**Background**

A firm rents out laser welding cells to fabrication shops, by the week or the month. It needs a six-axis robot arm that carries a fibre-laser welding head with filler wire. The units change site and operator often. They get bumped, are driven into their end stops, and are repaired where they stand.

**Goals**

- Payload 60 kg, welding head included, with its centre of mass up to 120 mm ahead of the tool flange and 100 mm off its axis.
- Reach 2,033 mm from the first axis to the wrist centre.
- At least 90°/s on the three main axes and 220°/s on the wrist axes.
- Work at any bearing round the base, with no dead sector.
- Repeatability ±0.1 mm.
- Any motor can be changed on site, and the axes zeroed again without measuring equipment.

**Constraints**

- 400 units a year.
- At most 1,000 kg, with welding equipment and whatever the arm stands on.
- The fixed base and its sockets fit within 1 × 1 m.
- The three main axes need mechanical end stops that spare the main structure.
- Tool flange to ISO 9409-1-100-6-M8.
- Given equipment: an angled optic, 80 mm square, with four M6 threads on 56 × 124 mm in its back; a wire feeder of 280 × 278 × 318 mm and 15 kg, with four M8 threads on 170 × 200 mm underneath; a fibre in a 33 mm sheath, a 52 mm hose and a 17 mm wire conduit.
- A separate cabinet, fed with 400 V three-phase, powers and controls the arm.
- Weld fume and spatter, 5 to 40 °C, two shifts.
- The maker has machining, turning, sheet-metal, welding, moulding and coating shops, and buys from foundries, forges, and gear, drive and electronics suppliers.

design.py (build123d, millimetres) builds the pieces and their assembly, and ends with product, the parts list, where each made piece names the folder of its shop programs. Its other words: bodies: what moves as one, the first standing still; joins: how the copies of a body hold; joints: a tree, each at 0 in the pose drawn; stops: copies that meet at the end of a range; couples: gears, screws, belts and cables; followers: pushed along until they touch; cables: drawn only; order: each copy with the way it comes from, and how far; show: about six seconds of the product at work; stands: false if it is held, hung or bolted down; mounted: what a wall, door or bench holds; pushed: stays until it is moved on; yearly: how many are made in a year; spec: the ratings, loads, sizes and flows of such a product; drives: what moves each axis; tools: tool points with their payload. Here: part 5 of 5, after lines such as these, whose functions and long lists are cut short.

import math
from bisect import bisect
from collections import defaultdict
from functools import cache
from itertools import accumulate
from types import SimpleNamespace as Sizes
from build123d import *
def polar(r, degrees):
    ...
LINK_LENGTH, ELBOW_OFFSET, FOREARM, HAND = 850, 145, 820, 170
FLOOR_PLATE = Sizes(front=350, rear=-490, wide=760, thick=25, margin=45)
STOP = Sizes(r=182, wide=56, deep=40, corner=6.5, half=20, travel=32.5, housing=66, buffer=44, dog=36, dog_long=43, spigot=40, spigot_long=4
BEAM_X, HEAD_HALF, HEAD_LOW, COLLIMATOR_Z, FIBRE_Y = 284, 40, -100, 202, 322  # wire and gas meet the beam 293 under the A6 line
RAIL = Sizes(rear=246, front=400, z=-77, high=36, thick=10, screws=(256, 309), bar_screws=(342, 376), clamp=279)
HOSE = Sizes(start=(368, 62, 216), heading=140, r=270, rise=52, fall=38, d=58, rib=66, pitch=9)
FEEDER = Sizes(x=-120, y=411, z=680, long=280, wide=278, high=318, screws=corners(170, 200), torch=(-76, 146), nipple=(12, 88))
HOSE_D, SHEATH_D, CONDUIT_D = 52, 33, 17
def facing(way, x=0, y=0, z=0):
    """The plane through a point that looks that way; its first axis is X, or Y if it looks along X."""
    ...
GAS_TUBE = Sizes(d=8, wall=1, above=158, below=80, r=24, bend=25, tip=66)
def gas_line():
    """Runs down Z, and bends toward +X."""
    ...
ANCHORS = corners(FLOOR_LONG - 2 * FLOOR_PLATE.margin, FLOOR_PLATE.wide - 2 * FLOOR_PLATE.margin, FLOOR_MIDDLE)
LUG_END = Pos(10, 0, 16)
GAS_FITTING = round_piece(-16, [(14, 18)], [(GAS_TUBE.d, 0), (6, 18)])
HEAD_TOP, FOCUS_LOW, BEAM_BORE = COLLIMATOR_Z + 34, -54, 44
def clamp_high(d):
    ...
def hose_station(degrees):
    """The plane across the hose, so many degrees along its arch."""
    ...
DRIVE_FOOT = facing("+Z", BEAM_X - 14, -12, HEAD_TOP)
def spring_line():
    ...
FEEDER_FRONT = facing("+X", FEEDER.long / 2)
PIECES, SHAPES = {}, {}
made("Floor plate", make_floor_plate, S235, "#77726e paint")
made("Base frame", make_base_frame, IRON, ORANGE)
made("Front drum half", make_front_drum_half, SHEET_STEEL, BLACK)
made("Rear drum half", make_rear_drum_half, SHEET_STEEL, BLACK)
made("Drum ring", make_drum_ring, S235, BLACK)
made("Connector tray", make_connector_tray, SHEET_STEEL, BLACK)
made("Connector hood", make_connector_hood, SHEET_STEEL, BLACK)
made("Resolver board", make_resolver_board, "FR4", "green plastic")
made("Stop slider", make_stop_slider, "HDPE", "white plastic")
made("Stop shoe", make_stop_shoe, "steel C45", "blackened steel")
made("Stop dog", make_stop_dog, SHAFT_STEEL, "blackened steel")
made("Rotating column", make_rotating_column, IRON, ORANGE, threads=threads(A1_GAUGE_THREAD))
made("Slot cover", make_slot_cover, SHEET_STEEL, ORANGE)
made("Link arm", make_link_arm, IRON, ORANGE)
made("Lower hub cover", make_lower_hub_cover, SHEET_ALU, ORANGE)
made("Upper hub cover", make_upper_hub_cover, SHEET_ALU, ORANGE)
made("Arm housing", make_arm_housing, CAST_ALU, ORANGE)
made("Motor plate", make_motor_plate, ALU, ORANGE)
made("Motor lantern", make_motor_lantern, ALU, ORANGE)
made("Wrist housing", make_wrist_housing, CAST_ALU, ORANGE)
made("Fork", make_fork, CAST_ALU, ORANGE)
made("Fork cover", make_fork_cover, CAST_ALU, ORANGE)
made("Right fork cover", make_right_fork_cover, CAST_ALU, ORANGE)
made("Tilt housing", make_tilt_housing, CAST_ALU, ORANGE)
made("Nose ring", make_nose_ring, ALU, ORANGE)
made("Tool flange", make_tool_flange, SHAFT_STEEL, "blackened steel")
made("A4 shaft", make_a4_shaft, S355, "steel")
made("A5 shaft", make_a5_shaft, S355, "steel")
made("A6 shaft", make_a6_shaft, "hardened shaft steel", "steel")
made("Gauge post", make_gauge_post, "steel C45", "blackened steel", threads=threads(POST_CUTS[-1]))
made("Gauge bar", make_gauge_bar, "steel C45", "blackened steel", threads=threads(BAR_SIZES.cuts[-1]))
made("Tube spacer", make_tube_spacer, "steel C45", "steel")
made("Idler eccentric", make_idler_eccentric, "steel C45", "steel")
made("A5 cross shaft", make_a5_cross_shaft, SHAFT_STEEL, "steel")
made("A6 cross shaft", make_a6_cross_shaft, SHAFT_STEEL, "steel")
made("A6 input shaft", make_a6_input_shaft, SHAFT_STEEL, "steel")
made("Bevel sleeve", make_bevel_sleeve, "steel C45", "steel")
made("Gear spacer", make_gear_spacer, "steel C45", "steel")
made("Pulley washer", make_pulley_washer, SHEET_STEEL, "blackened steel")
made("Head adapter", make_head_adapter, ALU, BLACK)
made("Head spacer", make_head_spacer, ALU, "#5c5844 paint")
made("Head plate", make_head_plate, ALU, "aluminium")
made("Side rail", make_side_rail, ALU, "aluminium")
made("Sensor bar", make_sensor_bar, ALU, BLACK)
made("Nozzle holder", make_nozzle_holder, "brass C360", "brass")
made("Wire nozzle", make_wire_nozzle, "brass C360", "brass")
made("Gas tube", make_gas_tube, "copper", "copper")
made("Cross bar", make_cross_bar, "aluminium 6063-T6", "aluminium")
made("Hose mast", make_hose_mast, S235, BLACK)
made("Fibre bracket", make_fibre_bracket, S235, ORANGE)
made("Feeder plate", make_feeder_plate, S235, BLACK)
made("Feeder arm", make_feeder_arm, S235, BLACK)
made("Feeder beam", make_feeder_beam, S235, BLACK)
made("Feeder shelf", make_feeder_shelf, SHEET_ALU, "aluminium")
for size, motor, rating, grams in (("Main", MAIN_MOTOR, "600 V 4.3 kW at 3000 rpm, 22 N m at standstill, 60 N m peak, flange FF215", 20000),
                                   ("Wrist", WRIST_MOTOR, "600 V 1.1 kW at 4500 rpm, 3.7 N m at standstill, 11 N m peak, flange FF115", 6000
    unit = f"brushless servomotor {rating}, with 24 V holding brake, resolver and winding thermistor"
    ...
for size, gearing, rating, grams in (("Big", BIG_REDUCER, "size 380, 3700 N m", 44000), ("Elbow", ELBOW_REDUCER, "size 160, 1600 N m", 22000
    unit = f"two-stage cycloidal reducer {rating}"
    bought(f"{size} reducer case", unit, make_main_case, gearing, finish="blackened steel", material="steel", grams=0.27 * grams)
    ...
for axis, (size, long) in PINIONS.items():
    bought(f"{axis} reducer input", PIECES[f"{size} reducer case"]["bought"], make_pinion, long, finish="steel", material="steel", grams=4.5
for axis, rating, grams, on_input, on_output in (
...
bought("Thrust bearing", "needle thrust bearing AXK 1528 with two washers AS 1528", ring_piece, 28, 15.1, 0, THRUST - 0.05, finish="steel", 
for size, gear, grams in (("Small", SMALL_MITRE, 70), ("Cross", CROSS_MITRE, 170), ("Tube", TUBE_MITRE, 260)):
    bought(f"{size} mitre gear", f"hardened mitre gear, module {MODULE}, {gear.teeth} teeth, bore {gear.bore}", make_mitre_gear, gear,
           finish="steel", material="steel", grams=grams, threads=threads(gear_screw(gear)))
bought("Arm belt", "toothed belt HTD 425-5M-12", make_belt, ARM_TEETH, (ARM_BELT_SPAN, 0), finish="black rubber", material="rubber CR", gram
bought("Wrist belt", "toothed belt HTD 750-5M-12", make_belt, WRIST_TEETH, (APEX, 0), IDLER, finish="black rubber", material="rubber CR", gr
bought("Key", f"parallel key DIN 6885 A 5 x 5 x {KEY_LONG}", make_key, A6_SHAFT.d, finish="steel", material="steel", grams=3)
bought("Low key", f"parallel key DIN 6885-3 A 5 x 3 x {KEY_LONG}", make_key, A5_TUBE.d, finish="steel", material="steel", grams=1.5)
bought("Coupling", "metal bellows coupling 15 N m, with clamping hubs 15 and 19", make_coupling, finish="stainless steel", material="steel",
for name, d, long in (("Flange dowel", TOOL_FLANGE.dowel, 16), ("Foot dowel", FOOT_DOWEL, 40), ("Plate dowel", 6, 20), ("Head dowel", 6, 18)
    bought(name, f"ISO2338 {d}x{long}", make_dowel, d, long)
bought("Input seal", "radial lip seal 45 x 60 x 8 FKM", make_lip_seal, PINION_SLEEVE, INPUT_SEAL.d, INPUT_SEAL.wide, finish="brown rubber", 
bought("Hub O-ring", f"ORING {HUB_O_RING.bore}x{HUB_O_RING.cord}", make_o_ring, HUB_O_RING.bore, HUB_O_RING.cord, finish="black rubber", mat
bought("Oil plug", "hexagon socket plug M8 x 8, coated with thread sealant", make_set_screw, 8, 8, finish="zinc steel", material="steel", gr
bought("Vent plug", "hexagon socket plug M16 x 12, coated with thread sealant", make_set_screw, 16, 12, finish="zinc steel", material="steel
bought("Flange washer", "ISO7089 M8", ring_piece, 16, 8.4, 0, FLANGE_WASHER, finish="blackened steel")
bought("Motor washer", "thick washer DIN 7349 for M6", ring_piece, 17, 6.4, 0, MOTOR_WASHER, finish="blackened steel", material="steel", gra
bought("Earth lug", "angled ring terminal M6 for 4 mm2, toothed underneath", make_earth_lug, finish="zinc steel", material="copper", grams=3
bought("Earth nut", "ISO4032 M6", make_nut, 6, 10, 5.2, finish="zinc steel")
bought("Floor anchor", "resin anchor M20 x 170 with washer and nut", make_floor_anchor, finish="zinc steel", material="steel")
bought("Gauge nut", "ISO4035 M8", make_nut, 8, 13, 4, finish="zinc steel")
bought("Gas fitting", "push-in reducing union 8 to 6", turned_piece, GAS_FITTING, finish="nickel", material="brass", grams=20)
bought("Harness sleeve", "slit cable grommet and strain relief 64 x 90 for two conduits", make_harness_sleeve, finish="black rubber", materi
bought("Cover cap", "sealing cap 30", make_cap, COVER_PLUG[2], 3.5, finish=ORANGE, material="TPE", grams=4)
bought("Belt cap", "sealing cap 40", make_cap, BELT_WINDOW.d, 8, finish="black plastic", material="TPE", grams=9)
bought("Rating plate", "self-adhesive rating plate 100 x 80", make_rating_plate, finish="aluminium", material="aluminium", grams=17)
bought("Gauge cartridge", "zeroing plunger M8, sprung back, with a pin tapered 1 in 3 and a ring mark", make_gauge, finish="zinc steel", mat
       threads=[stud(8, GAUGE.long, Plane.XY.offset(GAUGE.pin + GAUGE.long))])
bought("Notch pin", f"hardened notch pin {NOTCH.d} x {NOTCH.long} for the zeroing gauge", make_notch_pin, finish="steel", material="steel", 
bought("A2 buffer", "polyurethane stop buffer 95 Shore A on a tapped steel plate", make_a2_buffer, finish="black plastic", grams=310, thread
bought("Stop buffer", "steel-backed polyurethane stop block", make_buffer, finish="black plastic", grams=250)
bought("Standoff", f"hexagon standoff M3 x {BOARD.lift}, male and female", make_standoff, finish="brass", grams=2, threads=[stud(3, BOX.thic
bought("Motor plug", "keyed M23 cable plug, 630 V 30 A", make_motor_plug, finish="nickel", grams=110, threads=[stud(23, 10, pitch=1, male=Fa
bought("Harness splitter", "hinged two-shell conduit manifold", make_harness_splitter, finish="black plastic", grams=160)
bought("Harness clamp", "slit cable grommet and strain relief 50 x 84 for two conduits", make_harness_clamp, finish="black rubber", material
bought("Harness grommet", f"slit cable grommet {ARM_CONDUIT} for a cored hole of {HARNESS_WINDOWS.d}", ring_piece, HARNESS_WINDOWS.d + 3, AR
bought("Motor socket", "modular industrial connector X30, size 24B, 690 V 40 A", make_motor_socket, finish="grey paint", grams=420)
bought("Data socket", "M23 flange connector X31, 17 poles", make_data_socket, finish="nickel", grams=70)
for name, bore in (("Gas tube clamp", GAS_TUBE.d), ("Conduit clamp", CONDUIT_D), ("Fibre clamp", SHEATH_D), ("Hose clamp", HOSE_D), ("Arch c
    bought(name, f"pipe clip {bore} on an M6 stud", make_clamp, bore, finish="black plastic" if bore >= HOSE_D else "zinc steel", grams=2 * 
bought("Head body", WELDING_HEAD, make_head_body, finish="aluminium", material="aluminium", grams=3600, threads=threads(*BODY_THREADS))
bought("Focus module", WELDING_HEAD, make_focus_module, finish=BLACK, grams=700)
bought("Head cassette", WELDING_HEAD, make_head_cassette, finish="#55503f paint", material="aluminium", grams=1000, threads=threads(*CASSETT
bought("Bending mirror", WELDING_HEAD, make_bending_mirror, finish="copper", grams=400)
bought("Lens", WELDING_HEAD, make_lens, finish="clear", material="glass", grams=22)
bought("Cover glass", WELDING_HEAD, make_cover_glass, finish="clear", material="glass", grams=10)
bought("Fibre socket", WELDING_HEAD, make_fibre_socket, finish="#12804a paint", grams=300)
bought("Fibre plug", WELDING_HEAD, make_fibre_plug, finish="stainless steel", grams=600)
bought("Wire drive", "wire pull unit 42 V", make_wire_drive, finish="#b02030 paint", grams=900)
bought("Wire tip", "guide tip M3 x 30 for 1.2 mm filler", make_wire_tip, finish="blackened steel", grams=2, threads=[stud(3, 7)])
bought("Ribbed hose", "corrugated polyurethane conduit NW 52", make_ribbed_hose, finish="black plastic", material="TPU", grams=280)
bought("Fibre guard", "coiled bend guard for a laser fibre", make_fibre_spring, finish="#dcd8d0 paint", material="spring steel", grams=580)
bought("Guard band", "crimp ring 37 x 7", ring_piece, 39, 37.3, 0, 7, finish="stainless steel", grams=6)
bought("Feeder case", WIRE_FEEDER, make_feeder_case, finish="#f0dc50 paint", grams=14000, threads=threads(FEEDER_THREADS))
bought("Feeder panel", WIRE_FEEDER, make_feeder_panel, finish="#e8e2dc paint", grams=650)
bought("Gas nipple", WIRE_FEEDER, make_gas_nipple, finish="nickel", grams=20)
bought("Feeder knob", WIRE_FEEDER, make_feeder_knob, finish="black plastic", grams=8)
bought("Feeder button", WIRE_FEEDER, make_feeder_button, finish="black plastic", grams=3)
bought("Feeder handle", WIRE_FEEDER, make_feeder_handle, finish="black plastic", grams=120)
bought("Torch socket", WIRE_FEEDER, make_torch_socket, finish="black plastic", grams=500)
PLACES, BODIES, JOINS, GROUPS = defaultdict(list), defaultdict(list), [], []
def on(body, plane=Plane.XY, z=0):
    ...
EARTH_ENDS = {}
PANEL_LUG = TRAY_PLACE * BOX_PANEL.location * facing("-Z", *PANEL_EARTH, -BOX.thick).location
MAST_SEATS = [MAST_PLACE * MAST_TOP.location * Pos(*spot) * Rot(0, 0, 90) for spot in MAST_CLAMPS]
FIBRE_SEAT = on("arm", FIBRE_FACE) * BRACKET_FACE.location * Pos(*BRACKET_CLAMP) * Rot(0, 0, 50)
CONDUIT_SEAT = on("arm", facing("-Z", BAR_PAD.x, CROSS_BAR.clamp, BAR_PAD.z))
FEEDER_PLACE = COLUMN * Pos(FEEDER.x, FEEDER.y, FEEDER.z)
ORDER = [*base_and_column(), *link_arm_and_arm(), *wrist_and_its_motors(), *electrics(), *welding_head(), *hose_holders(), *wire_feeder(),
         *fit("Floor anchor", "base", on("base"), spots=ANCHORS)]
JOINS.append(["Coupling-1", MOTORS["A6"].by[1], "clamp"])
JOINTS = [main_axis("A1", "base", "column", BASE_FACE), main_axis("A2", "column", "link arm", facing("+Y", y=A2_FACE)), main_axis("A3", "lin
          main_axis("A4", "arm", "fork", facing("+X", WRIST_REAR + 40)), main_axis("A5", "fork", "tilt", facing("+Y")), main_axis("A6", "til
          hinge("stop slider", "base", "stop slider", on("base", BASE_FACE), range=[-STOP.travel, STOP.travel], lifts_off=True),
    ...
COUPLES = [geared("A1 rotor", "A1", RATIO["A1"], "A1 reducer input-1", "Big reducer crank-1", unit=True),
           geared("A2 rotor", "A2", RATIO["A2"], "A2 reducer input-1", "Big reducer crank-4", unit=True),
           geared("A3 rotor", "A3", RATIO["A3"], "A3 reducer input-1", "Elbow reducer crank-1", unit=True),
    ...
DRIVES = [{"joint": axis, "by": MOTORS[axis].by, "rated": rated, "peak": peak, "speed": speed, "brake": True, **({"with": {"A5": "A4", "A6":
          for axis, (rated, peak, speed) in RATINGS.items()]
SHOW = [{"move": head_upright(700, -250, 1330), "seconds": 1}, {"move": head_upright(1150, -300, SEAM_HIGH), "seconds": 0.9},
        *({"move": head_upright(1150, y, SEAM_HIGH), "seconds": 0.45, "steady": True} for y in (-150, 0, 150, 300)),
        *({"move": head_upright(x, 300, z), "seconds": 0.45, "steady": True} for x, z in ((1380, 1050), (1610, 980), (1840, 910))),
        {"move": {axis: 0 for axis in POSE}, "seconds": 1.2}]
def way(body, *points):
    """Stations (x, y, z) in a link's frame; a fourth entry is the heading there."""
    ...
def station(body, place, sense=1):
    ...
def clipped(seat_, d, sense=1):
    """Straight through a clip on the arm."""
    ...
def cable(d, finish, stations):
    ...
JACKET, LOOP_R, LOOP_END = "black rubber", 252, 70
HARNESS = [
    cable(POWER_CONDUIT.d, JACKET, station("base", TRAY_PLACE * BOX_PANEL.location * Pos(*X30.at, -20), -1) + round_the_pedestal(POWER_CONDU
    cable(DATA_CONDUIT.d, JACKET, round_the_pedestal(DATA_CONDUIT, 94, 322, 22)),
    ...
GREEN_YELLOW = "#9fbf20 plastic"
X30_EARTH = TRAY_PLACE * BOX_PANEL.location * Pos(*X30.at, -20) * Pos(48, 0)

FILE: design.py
EARTH_LEADS = [
    cable(4, GREEN_YELLOW, station("base", X30_EARTH * Pos(0, 6), -1) + way("base", (-428, -146, 138)) + station("base", PANEL_LUG * LUG_END, -1)),
    cable(4, GREEN_YELLOW, station("base", X30_EARTH * Pos(0, -6), -1) + way("base", (-365, -100, 120)) + station("base", EARTH_ENDS["base"], -1)),
    # The others branch from the harness
    cable(4, GREEN_YELLOW, way("column", (-150, -165, 543, "+Y"), (-165, -140, 548)) + station("column", EARTH_ENDS["column"], -1)),
    cable(4, GREEN_YELLOW, way("link arm", (5, -245, 245, "-Z"), (10, -255, 100)) + station("link arm", EARTH_ENDS["link arm"], -1)),
    cable(4, GREEN_YELLOW, way("arm", (-290, 0, 0, "-X"), (-385, -5, 15), (-405, -10, 52)) + station("arm", EARTH_ENDS["arm"], -1))]


BIGHT, BIGHT_R = Vector(-1000, -700, HOSE_D / 2 - FLOOR_PLATE.thick), 260


def hanging(x, y):
    """The lines hang free from the mast, down behind the link arm. Before they leave for the laser and its cooler they lie loose on the floor
    in a bight of 3 m, which A1 draws in as it winds them round the drum."""
    return (way("link arm", (70 + x, -392 + y, 720), (-10 + x, -384 + y, 415)) + way("column", (462 + x, -376 + y, 894), (482 + x, -366 + y, 520))
            + way("base", (420 + x, -358 + y, 310), (227 + x, -365 + y, 179), (-162, -464 + y, 60),
                  *((*(BIGHT + Vector(*polar(BIGHT_R - y, angle))), (*polar(1, angle - 90), 0)) for angle in (305, 245, 185, 125)), (-540, -215 - y, BIGHT.Z, "+X")))


def on_spring(share):
    return (*spring_line() @ share, tuple(spring_line() % share))


def from_hose(d, finish, spot, *points):
    return cable(d, finish, station("flange", on("flange", hose_station(0)) * Pos(*spot), -1) + way("flange", *points))


SHEATHED = way("flange", on_spring(1)) + way("arm", (515, 400, 78)) + clipped(FIBRE_SEAT, SHEATH_D, -1) + way("arm", (272, 30, 325)) + clipped(MAST_SEATS[1], SHEATH_D)
PROCESS_LINES = [
    # The laser's fibre, its sheath over the arm, the hose for water, air and gas, and the wire conduit
    cable(14, "#d8d23c plastic", way("flange", (BEAM_X, FIBRE_Y - 20, COLLIMATOR_Z, "+Y"), *(on_spring(k / 6) for k in range(6))) + SHEATHED + way("arm", (165, -330, 290)) + hanging(22, -20)),
    cable(SHEATH_D, "#e4e0da plastic", SHEATHED),
    cable(HOSE_D, JACKET, station("flange", on("flange", hose_station(HOSE.rise + HOSE.fall))) + way("arm", (690, 290, 215), (655, 150, 200), (560, 40, 290), (390, 15, 400))
          + clipped(MAST_SEATS[0], HOSE_D) + way("arm", (225, -335, 275)) + hanging(0, 20)),
    cable(CONDUIT_D, JACKET, station("column", FEEDER_PLACE * FEEDER_FRONT.location * Pos(*FEEDER.torch, 200)) + way("column", (417, 337, 830), (573, 312, 897), (663, 267, 997))
          + way("arm", (388, 213, -124), (250, 205, 20), (92, 203, 155), (5, 241, 212), (20, 323, 245)) + clipped(CONDUIT_SEAT, CONDUIT_D) + way("arm", (374, 340, 276), (488, 248, 356), (552, 110, 450))
          + station("flange", on("flange", DRIVE_FOOT) * facing("+X", -126, 0, 140).location)),
    # Wire liner, cooling water, cover-glass monitor, shielding gas and cross-jet air
    cable(4, "#efe8d8 plastic", way("flange", (253, -12, 370, "+X"), (335, -45, 315), (400, -65, 150), (415, -50, 30), (372, -6, -82), (335, 0, -108), (316, 0, -124), (309, 0, -152))),
    cable(9, "#2f9be0 plastic", way("flange", (308, -28, HEAD_TOP, "+Z"), (305, -26, 300), (267, 24, 385), (181, 97, 427), (136, 144, 385), (160, 170, 270), (252, 175, COLLIMATOR_Z, "+X"))),
    cable(8, "#2f9be0 plastic", way("flange", (265, 266, 178, (-3, 0, -4)), (243, 240, 122), (250, 190, 103), (260, 125, 132), (272, 82, 172))),
    cable(7, "#1f6fc0 plastic", way("flange", (BEAM_X, 200, 170, "-Z"), (272, 160, 132), (268, 90, 132), (280, 29, 140, "-Y"))),
    from_hose(6, "#2f9be0 plastic", (12, -10), (372, 30, 145), (345, 18, 125), (313, 16, 132, "-X")),
    from_hose(6, "#d8283c plastic", (-10, 12), (408, 15, 192), (407, -30, 204), (365, -45, 212), (321, -28, 208, "-X")),
    from_hose(6, "#d8283c plastic", (12, 8), (375, 70, 170), (305, 68, 145), (270, 29, 148, "-Y")),
    from_hose(5, JACKET, (-14, 0), (390, 0, 168), (355, -14, 144), (313, -10, 142, "-X")),
    from_hose(6, "#c8c0a8 plastic", (0, 0), (392, 30, 135), (365, 32, 85), (328, 48, 116), (298, 59, 132),
              *((RAIL.clamp, HEAD_HALF + RAIL.thick + clamp_high(GAS_TUBE.d), RAIL.z + GAS_TUBE.above + z, "-Z") for z in (GAS_FITTING.end, 2))),
    from_hose(5, "#efe8d8 plastic", (0, -15), (356, 66, 105), (292, 78, 22), (246, 76, -45), (250, 70, -112), (260, 38, -132, "-Y"))]

CABLES = HARNESS + EARTH_LEADS + PROCESS_LINES
GAS_ENDS = [list((PLACES["Gas tube"][0] * Pos(gas_line() @ share)).position) for share in (0.01, 0.99)]

def copies(piece):
    shape = SHAPES[piece]()
    return [place * shape for place in PLACES[piece]]


if __name__ == "__main__":
    assembly = Compound(children=[
        *copies("Floor plate"),  # Floor plate
        *copies("Base frame"),  # Base frame
        *copies("Front drum half"),  # Front drum half
        *copies("Rear drum half"),  # Rear drum half
        *copies("Drum ring"),  # Drum ring
        *copies("Connector tray"),  # Connector tray
        *copies("Connector hood"),  # Connector hood
        *copies("Resolver board"),  # Resolver board
        *copies("Stop slider"),  # Stop slider
        *copies("Stop shoe"),  # Stop shoe
        *copies("Stop dog"),  # Stop dog
        *copies("Rotating column"),  # Rotating column
        *copies("Slot cover"),  # Slot cover
        *copies("Link arm"),  # Link arm
        *copies("Lower hub cover"),  # Lower hub cover
        *copies("Upper hub cover"),  # Upper hub cover
        *copies("Arm housing"),  # Arm housing
        *copies("Motor plate"),  # Motor plate
        *copies("Motor lantern"),  # Motor lantern
        *copies("Wrist housing"),  # Wrist housing
        *copies("Fork"),  # Fork
        *copies("Fork cover"),  # Fork cover
        *copies("Right fork cover"),  # Right fork cover
        *copies("Tilt housing"),  # Tilt housing
        *copies("Nose ring"),  # Nose ring
        *copies("Tool flange"),  # Tool flange
        *copies("A4 shaft"),  # A4 shaft
        *copies("A5 shaft"),  # A5 shaft
        *copies("A6 shaft"),  # A6 shaft
        *copies("Gauge post"),  # Gauge post
        *copies("Gauge bar"),  # Gauge bar
        *copies("Tube spacer"),  # Tube spacer
        *copies("Idler eccentric"),  # Idler eccentric
        *copies("A5 cross shaft"),  # A5 cross shaft
        *copies("A6 cross shaft"),  # A6 cross shaft
        *copies("A6 input shaft"),  # A6 input shaft
        *copies("Bevel sleeve"),  # Bevel sleeve
        *copies("Gear spacer"),  # Gear spacer
        *copies("Pulley washer"),  # Pulley washer
        *copies("Head adapter"),  # Head adapter
        *copies("Head spacer"),  # Head spacer
        *copies("Head plate"),  # Head plate
        *copies("Side rail"),  # Side rail
        *copies("Sensor bar"),  # Sensor bar
        *copies("Nozzle holder"),  # Nozzle holder
        *copies("Wire nozzle"),  # Wire nozzle
        *copies("Gas tube"),  # Gas tube
        *copies("Cross bar"),  # Cross bar
        *copies("Hose mast"),  # Hose mast
        *copies("Fibre bracket"),  # Fibre bracket
        *copies("Feeder plate"),  # Feeder plate
        *copies("Feeder arm"),  # Feeder arm
        *copies("Feeder beam"),  # Feeder beam
        *copies("Feeder shelf"),  # Feeder shelf
        *copies("Main motor case"),  # Main motor case
        *copies("Main motor stator"),  # Main motor stator
        *copies("Main motor rotor"),  # Main motor rotor
        *copies("Main motor brake"),  # Main motor brake
        *copies("Main motor resolver"),  # Main motor resolver
        *copies("Main motor bearing"),  # Main motor bearing
        *copies("Wrist motor case"),  # Wrist motor case
        *copies("Wrist motor stator"),  # Wrist motor stator
        *copies("Wrist motor rotor"),  # Wrist motor rotor
        *copies("Wrist motor brake"),  # Wrist motor brake
        *copies("Wrist motor resolver"),  # Wrist motor resolver
        *copies("Wrist motor bearing"),  # Wrist motor bearing
        *copies("Big reducer case"),  # Big reducer case
        *copies("Big reducer carrier"),  # Big reducer carrier
        *copies("Big reducer crank"),  # Big reducer crank
        *copies("Big reducer disc"),  # Big reducer disc
        *copies("Big reducer bearing"),  # Big reducer bearing
        *copies("Big output seal"),  # Big output seal
        *copies("Big O-ring"),  # Big O-ring
        *copies("Elbow reducer case"),  # Elbow reducer case
        *copies("Elbow reducer carrier"),  # Elbow reducer carrier
        *copies("Elbow reducer crank"),  # Elbow reducer crank
        *copies("Elbow reducer disc"),  # Elbow reducer disc
        *copies("Elbow reducer bearing"),  # Elbow reducer bearing
        *copies("Elbow output seal"),  # Elbow output seal
        *copies("Elbow O-ring"),  # Elbow O-ring
        *copies("A1 reducer input"),  # A1 reducer input
        *copies("A2 reducer input"),  # A2 reducer input
        *copies("A3 reducer input"),  # A3 reducer input
        *copies("A4 reducer case"),  # A4 reducer case
        *copies("A4 reducer output"),  # A4 reducer output
        *copies("A4 reducer input"),  # A4 reducer input
        *copies("A4 reducer bearing"),  # A4 reducer bearing
        *copies("A4 rear seal"),  # A4 rear seal
        *copies("A4 input seal"),  # A4 input seal
        *copies("A4 output seal"),  # A4 output seal
        *copies("A4 O-ring"),  # A4 O-ring
        *copies("A5 reducer case"),  # A5 reducer case
        *copies("A5 reducer output"),  # A5 reducer output
        *copies("A5 reducer input"),  # A5 reducer input
        *copies("A5 reducer bearing"),  # A5 reducer bearing
        *copies("A5 output seal"),  # A5 output seal
        *copies("A5 input seal"),  # A5 input seal
        *copies("A6 reducer case"),  # A6 reducer case
        *copies("A6 reducer output"),  # A6 reducer output
        *copies("A6 reducer input"),  # A6 reducer input
        *copies("A6 reducer bearing"),  # A6 reducer bearing
        *copies("A6 output seal"),  # A6 output seal
        *copies("A6 O-ring"),  # A6 O-ring
        *copies("Bearing 6002 inner ring"),  # Bearing 6002 inner ring
        *copies("Bearing 6002 outer ring"),  # Bearing 6002 outer ring
        *copies("Bearing 6204 inner ring"),  # Bearing 6204 inner ring
        *copies("Bearing 6204 outer ring"),  # Bearing 6204 outer ring
        *copies("Bearing 6206 inner ring"),  # Bearing 6206 inner ring
        *copies("Bearing 6206 outer ring"),  # Bearing 6206 outer ring
        *copies("Bearing 6008 inner ring"),  # Bearing 6008 inner ring
        *copies("Bearing 6008 outer ring"),  # Bearing 6008 outer ring
        *copies("Bearing 61806 inner ring"),  # Bearing 61806 inner ring
        *copies("Bearing 61806 outer ring"),  # Bearing 61806 outer ring
        *copies("Bearing 61812 inner ring"),  # Bearing 61812 inner ring
        *copies("Bearing 61812 outer ring"),  # Bearing 61812 outer ring
        *copies("Needle bearing"),  # Needle bearing
        *copies("Front needle bearing"),  # Front needle bearing
        *copies("Circlip"),  # Circlip
        *copies("Sleeve seal"),  # Sleeve seal
        *copies("Sleeve O-ring"),  # Sleeve O-ring
        *copies("Wrist pulley"),  # Wrist pulley
        *copies("A4 motor pulley"),  # A4 motor pulley
        *copies("A5 motor pulley"),  # A5 motor pulley
        *copies("A4 pulley"),  # A4 pulley
        *copies("A5 pulley"),  # A5 pulley
        *copies("Thrust bearing"),  # Thrust bearing
        *copies("Small mitre gear"),  # Small mitre gear
        *copies("Cross mitre gear"),  # Cross mitre gear
        *copies("Tube mitre gear"),  # Tube mitre gear
        *copies("Arm belt"),  # Arm belt
        *copies("Wrist belt"),  # Wrist belt
        *copies("Key"),  # Key
        *copies("Low key"),  # Low key
        *copies("Coupling"),  # Coupling
        *copies("Flange dowel"),  # Flange dowel
        *copies("Foot dowel"),  # Foot dowel
        *copies("Plate dowel"),  # Plate dowel
        *copies("Head dowel"),  # Head dowel
        *copies("Input seal"),  # Input seal
        *copies("Hub O-ring"),  # Hub O-ring
        *copies("Oil plug"),  # Oil plug
        *copies("Vent plug"),  # Vent plug
        *copies("Flange washer"),  # Flange washer
        *copies("Motor washer"),  # Motor washer
        *copies("Earth lug"),  # Earth lug
        *copies("Earth nut"),  # Earth nut
        *copies("Floor anchor"),  # Floor anchor
        *copies("Gauge nut"),  # Gauge nut
        *copies("Gas fitting"),  # Gas fitting
        *copies("Harness sleeve"),  # Harness sleeve
        *copies("Cover cap"),  # Cover cap
        *copies("Belt cap"),  # Belt cap
        *copies("Rating plate"),  # Rating plate
        *copies("Gauge cartridge"),  # Gauge cartridge
        *copies("Notch pin"),  # Notch pin
        *copies("A2 buffer"),  # A2 buffer
        *copies("Stop buffer"),  # Stop buffer
        *copies("Standoff"),  # Standoff
        *copies("Motor plug"),  # Motor plug
        *copies("Harness splitter"),  # Harness splitter
        *copies("Harness clamp"),  # Harness clamp
        *copies("Harness grommet"),  # Harness grommet
        *copies("Motor socket"),  # Motor socket
        *copies("Data socket"),  # Data socket
        *copies("Gas tube clamp"),  # Gas tube clamp
        *copies("Conduit clamp"),  # Conduit clamp
        *copies("Fibre clamp"),  # Fibre clamp
        *copies("Hose clamp"),  # Hose clamp
        *copies("Arch clamp"),  # Arch clamp
        *copies("Head body"),  # Head body
        *copies("Focus module"),  # Focus module
        *copies("Head cassette"),  # Head cassette
        *copies("Bending mirror"),  # Bending mirror
        *copies("Lens"),  # Lens
        *copies("Cover glass"),  # Cover glass
        *copies("Fibre socket"),  # Fibre socket
        *copies("Fibre plug"),  # Fibre plug
        *copies("Wire drive"),  # Wire drive
        *copies("Wire tip"),  # Wire tip
        *copies("Ribbed hose"),  # Ribbed hose
        *copies("Fibre guard"),  # Fibre guard
        *copies("Guard band"),  # Guard band
        *copies("Feeder case"),  # Feeder case
        *copies("Feeder panel"),  # Feeder panel
        *copies("Gas nipple"),  # Gas nipple
        *copies("Feeder knob"),  # Feeder knob
        *copies("Feeder button"),  # Feeder button
        *copies("Feeder handle"),  # Feeder handle
        *copies("Torch socket"),  # Torch socket
        *copies("Button screw M4x6"),  # Button screw M4x6
        *copies("Button screw M5x10"),  # Button screw M5x10
        *copies("Button screw M5x20"),  # Button screw M5x20
        *copies("Button screw M6x10"),  # Button screw M6x10
        *copies("Button screw M6x16"),  # Button screw M6x16
        *copies("Button screw M6x8"),  # Button screw M6x8
        *copies("Cap screw M10x25"),  # Cap screw M10x25
        *copies("Cap screw M10x40"),  # Cap screw M10x40
        *copies("Cap screw M10x45"),  # Cap screw M10x45
        *copies("Cap screw M12x30"),  # Cap screw M12x30
        *copies("Cap screw M12x40"),  # Cap screw M12x40
        *copies("Cap screw M12x45"),  # Cap screw M12x45
        *copies("Cap screw M16x50"),  # Cap screw M16x50
        *copies("Cap screw M20x60"),  # Cap screw M20x60
        *copies("Cap screw M3x6"),  # Cap screw M3x6
        *copies("Cap screw M3x8"),  # Cap screw M3x8
        *copies("Cap screw M4x8"),  # Cap screw M4x8
        *copies("Cap screw M5x12"),  # Cap screw M5x12
        *copies("Cap screw M5x16"),  # Cap screw M5x16
        *copies("Cap screw M5x20"),  # Cap screw M5x20
        *copies("Cap screw M5x25"),  # Cap screw M5x25
        *copies("Cap screw M5x35"),  # Cap screw M5x35
        *copies("Cap screw M6x12"),  # Cap screw M6x12
        *copies("Cap screw M6x16"),  # Cap screw M6x16
        *copies("Cap screw M6x20"),  # Cap screw M6x20
        *copies("Cap screw M6x25"),  # Cap screw M6x25
        *copies("Cap screw M6x8"),  # Cap screw M6x8
        *copies("Cap screw M8x16"),  # Cap screw M8x16
        *copies("Cap screw M8x20"),  # Cap screw M8x20
        *copies("Cap screw M8x25"),  # Cap screw M8x25
        *copies("Cap screw M8x40"),  # Cap screw M8x40
        *copies("Cap screw M8x45"),  # Cap screw M8x45
        *copies("Cap screw M8x60"),  # Cap screw M8x60
        *copies("Cap screw M8x70"),  # Cap screw M8x70
        *copies("Set screw M5x5"),  # Set screw M5x5
        *copies("Set screw M5x8"),  # Set screw M5x8
        *copies("Set screw M6x8"),  # Set screw M6x8
        *copies("Set screw M8x8"),  # Set screw M8x8
    ])

product = {
    "name": "Six-axis laser welding arm, 60 kg class",
    "yearly": 400,
    "pieces": PIECES,
    "bodies": BODIES,
    "joins": JOINS,
    "joints": JOINTS,
    "stops": [{"joint": "stop slider", "at": side * STOP.travel, "between": [shoe, "Base frame-1"]} for side, shoe in ((1, "Stop shoe-1"), (-1, "Stop shoe-2"))],
    "followers": [{"joint": "stop slider", "between": ["Stop shoe-1", "Stop dog-1"], "pushed": True}],  # the other way round the dog meets the other shoe
    "couples": COUPLES,
    "drives": DRIVES,
    "tools": [{"on": "Tool flange-1", "at": list(on("flange", facing("+X", HAND)).position), "payload_kg": 60}],  # the welding head is part of this rating
    # Supply, all from the control cabinet (400 V three-phase), whose two-channel stop circuit cuts the drives and drops the brakes:
    #   600 V link, six servo drives -> X30 -> motor harness -> power plug of each motor: A1 to A3 30 A peak on 4 mm2, A4 to A6 10 A peak on 1.5 mm2.
    #   The cabinet holds the fuses; each drive limits its motor's current, and trips on the winding thermistor.
    #   24 V 6 A, brake outputs -> X30 -> a pair in each motor cable -> the six brakes (1.1 A in the main motors, 0.6 A in the wrist's).
    #   24 V 0.5 A and the RS-485 link -> X31 -> data lead -> J1 of the resolver board, which makes 5 V for its logic.
    #   J2 to J7 of the board -> resolver harness -> resolver plug of A1 to A6: excitation, sine, cosine and winding thermistor.
    #   Protective earth -> X30 -> a screw of its own on box, base, column, link arm and arm, and a core in each motor cable.
    #   42 V 2 A from the wire feeder -> cores in the wire conduit -> wire pull unit.
    "cables": CABLES,
    "order": ORDER,
    "show": SHOW,
    "stands": False,
    "mounted": ["Floor plate-1", *(f"Floor anchor-{k + 1}" for k in range(len(ANCHORS)))],
    # 666 kg of robot, and by estimate 127 kg of floor plate and anchors, 21 kg of feeder and 14 kg of head and holders
    "spec": {"grams": 828000, "mates": [["Tool flange-1", "PCD 100"]], "loads": [{"on": "Tool flange-1", "newtons": 600, "way": [0, 0, -1]}],
             "flows": [{"of": "argon", "bar": 1, "in": GAS_ENDS[0], "out": GAS_ENDS[1], "bore": GAS_TUBE.d - 3 * GAS_TUBE.wall}]},
}
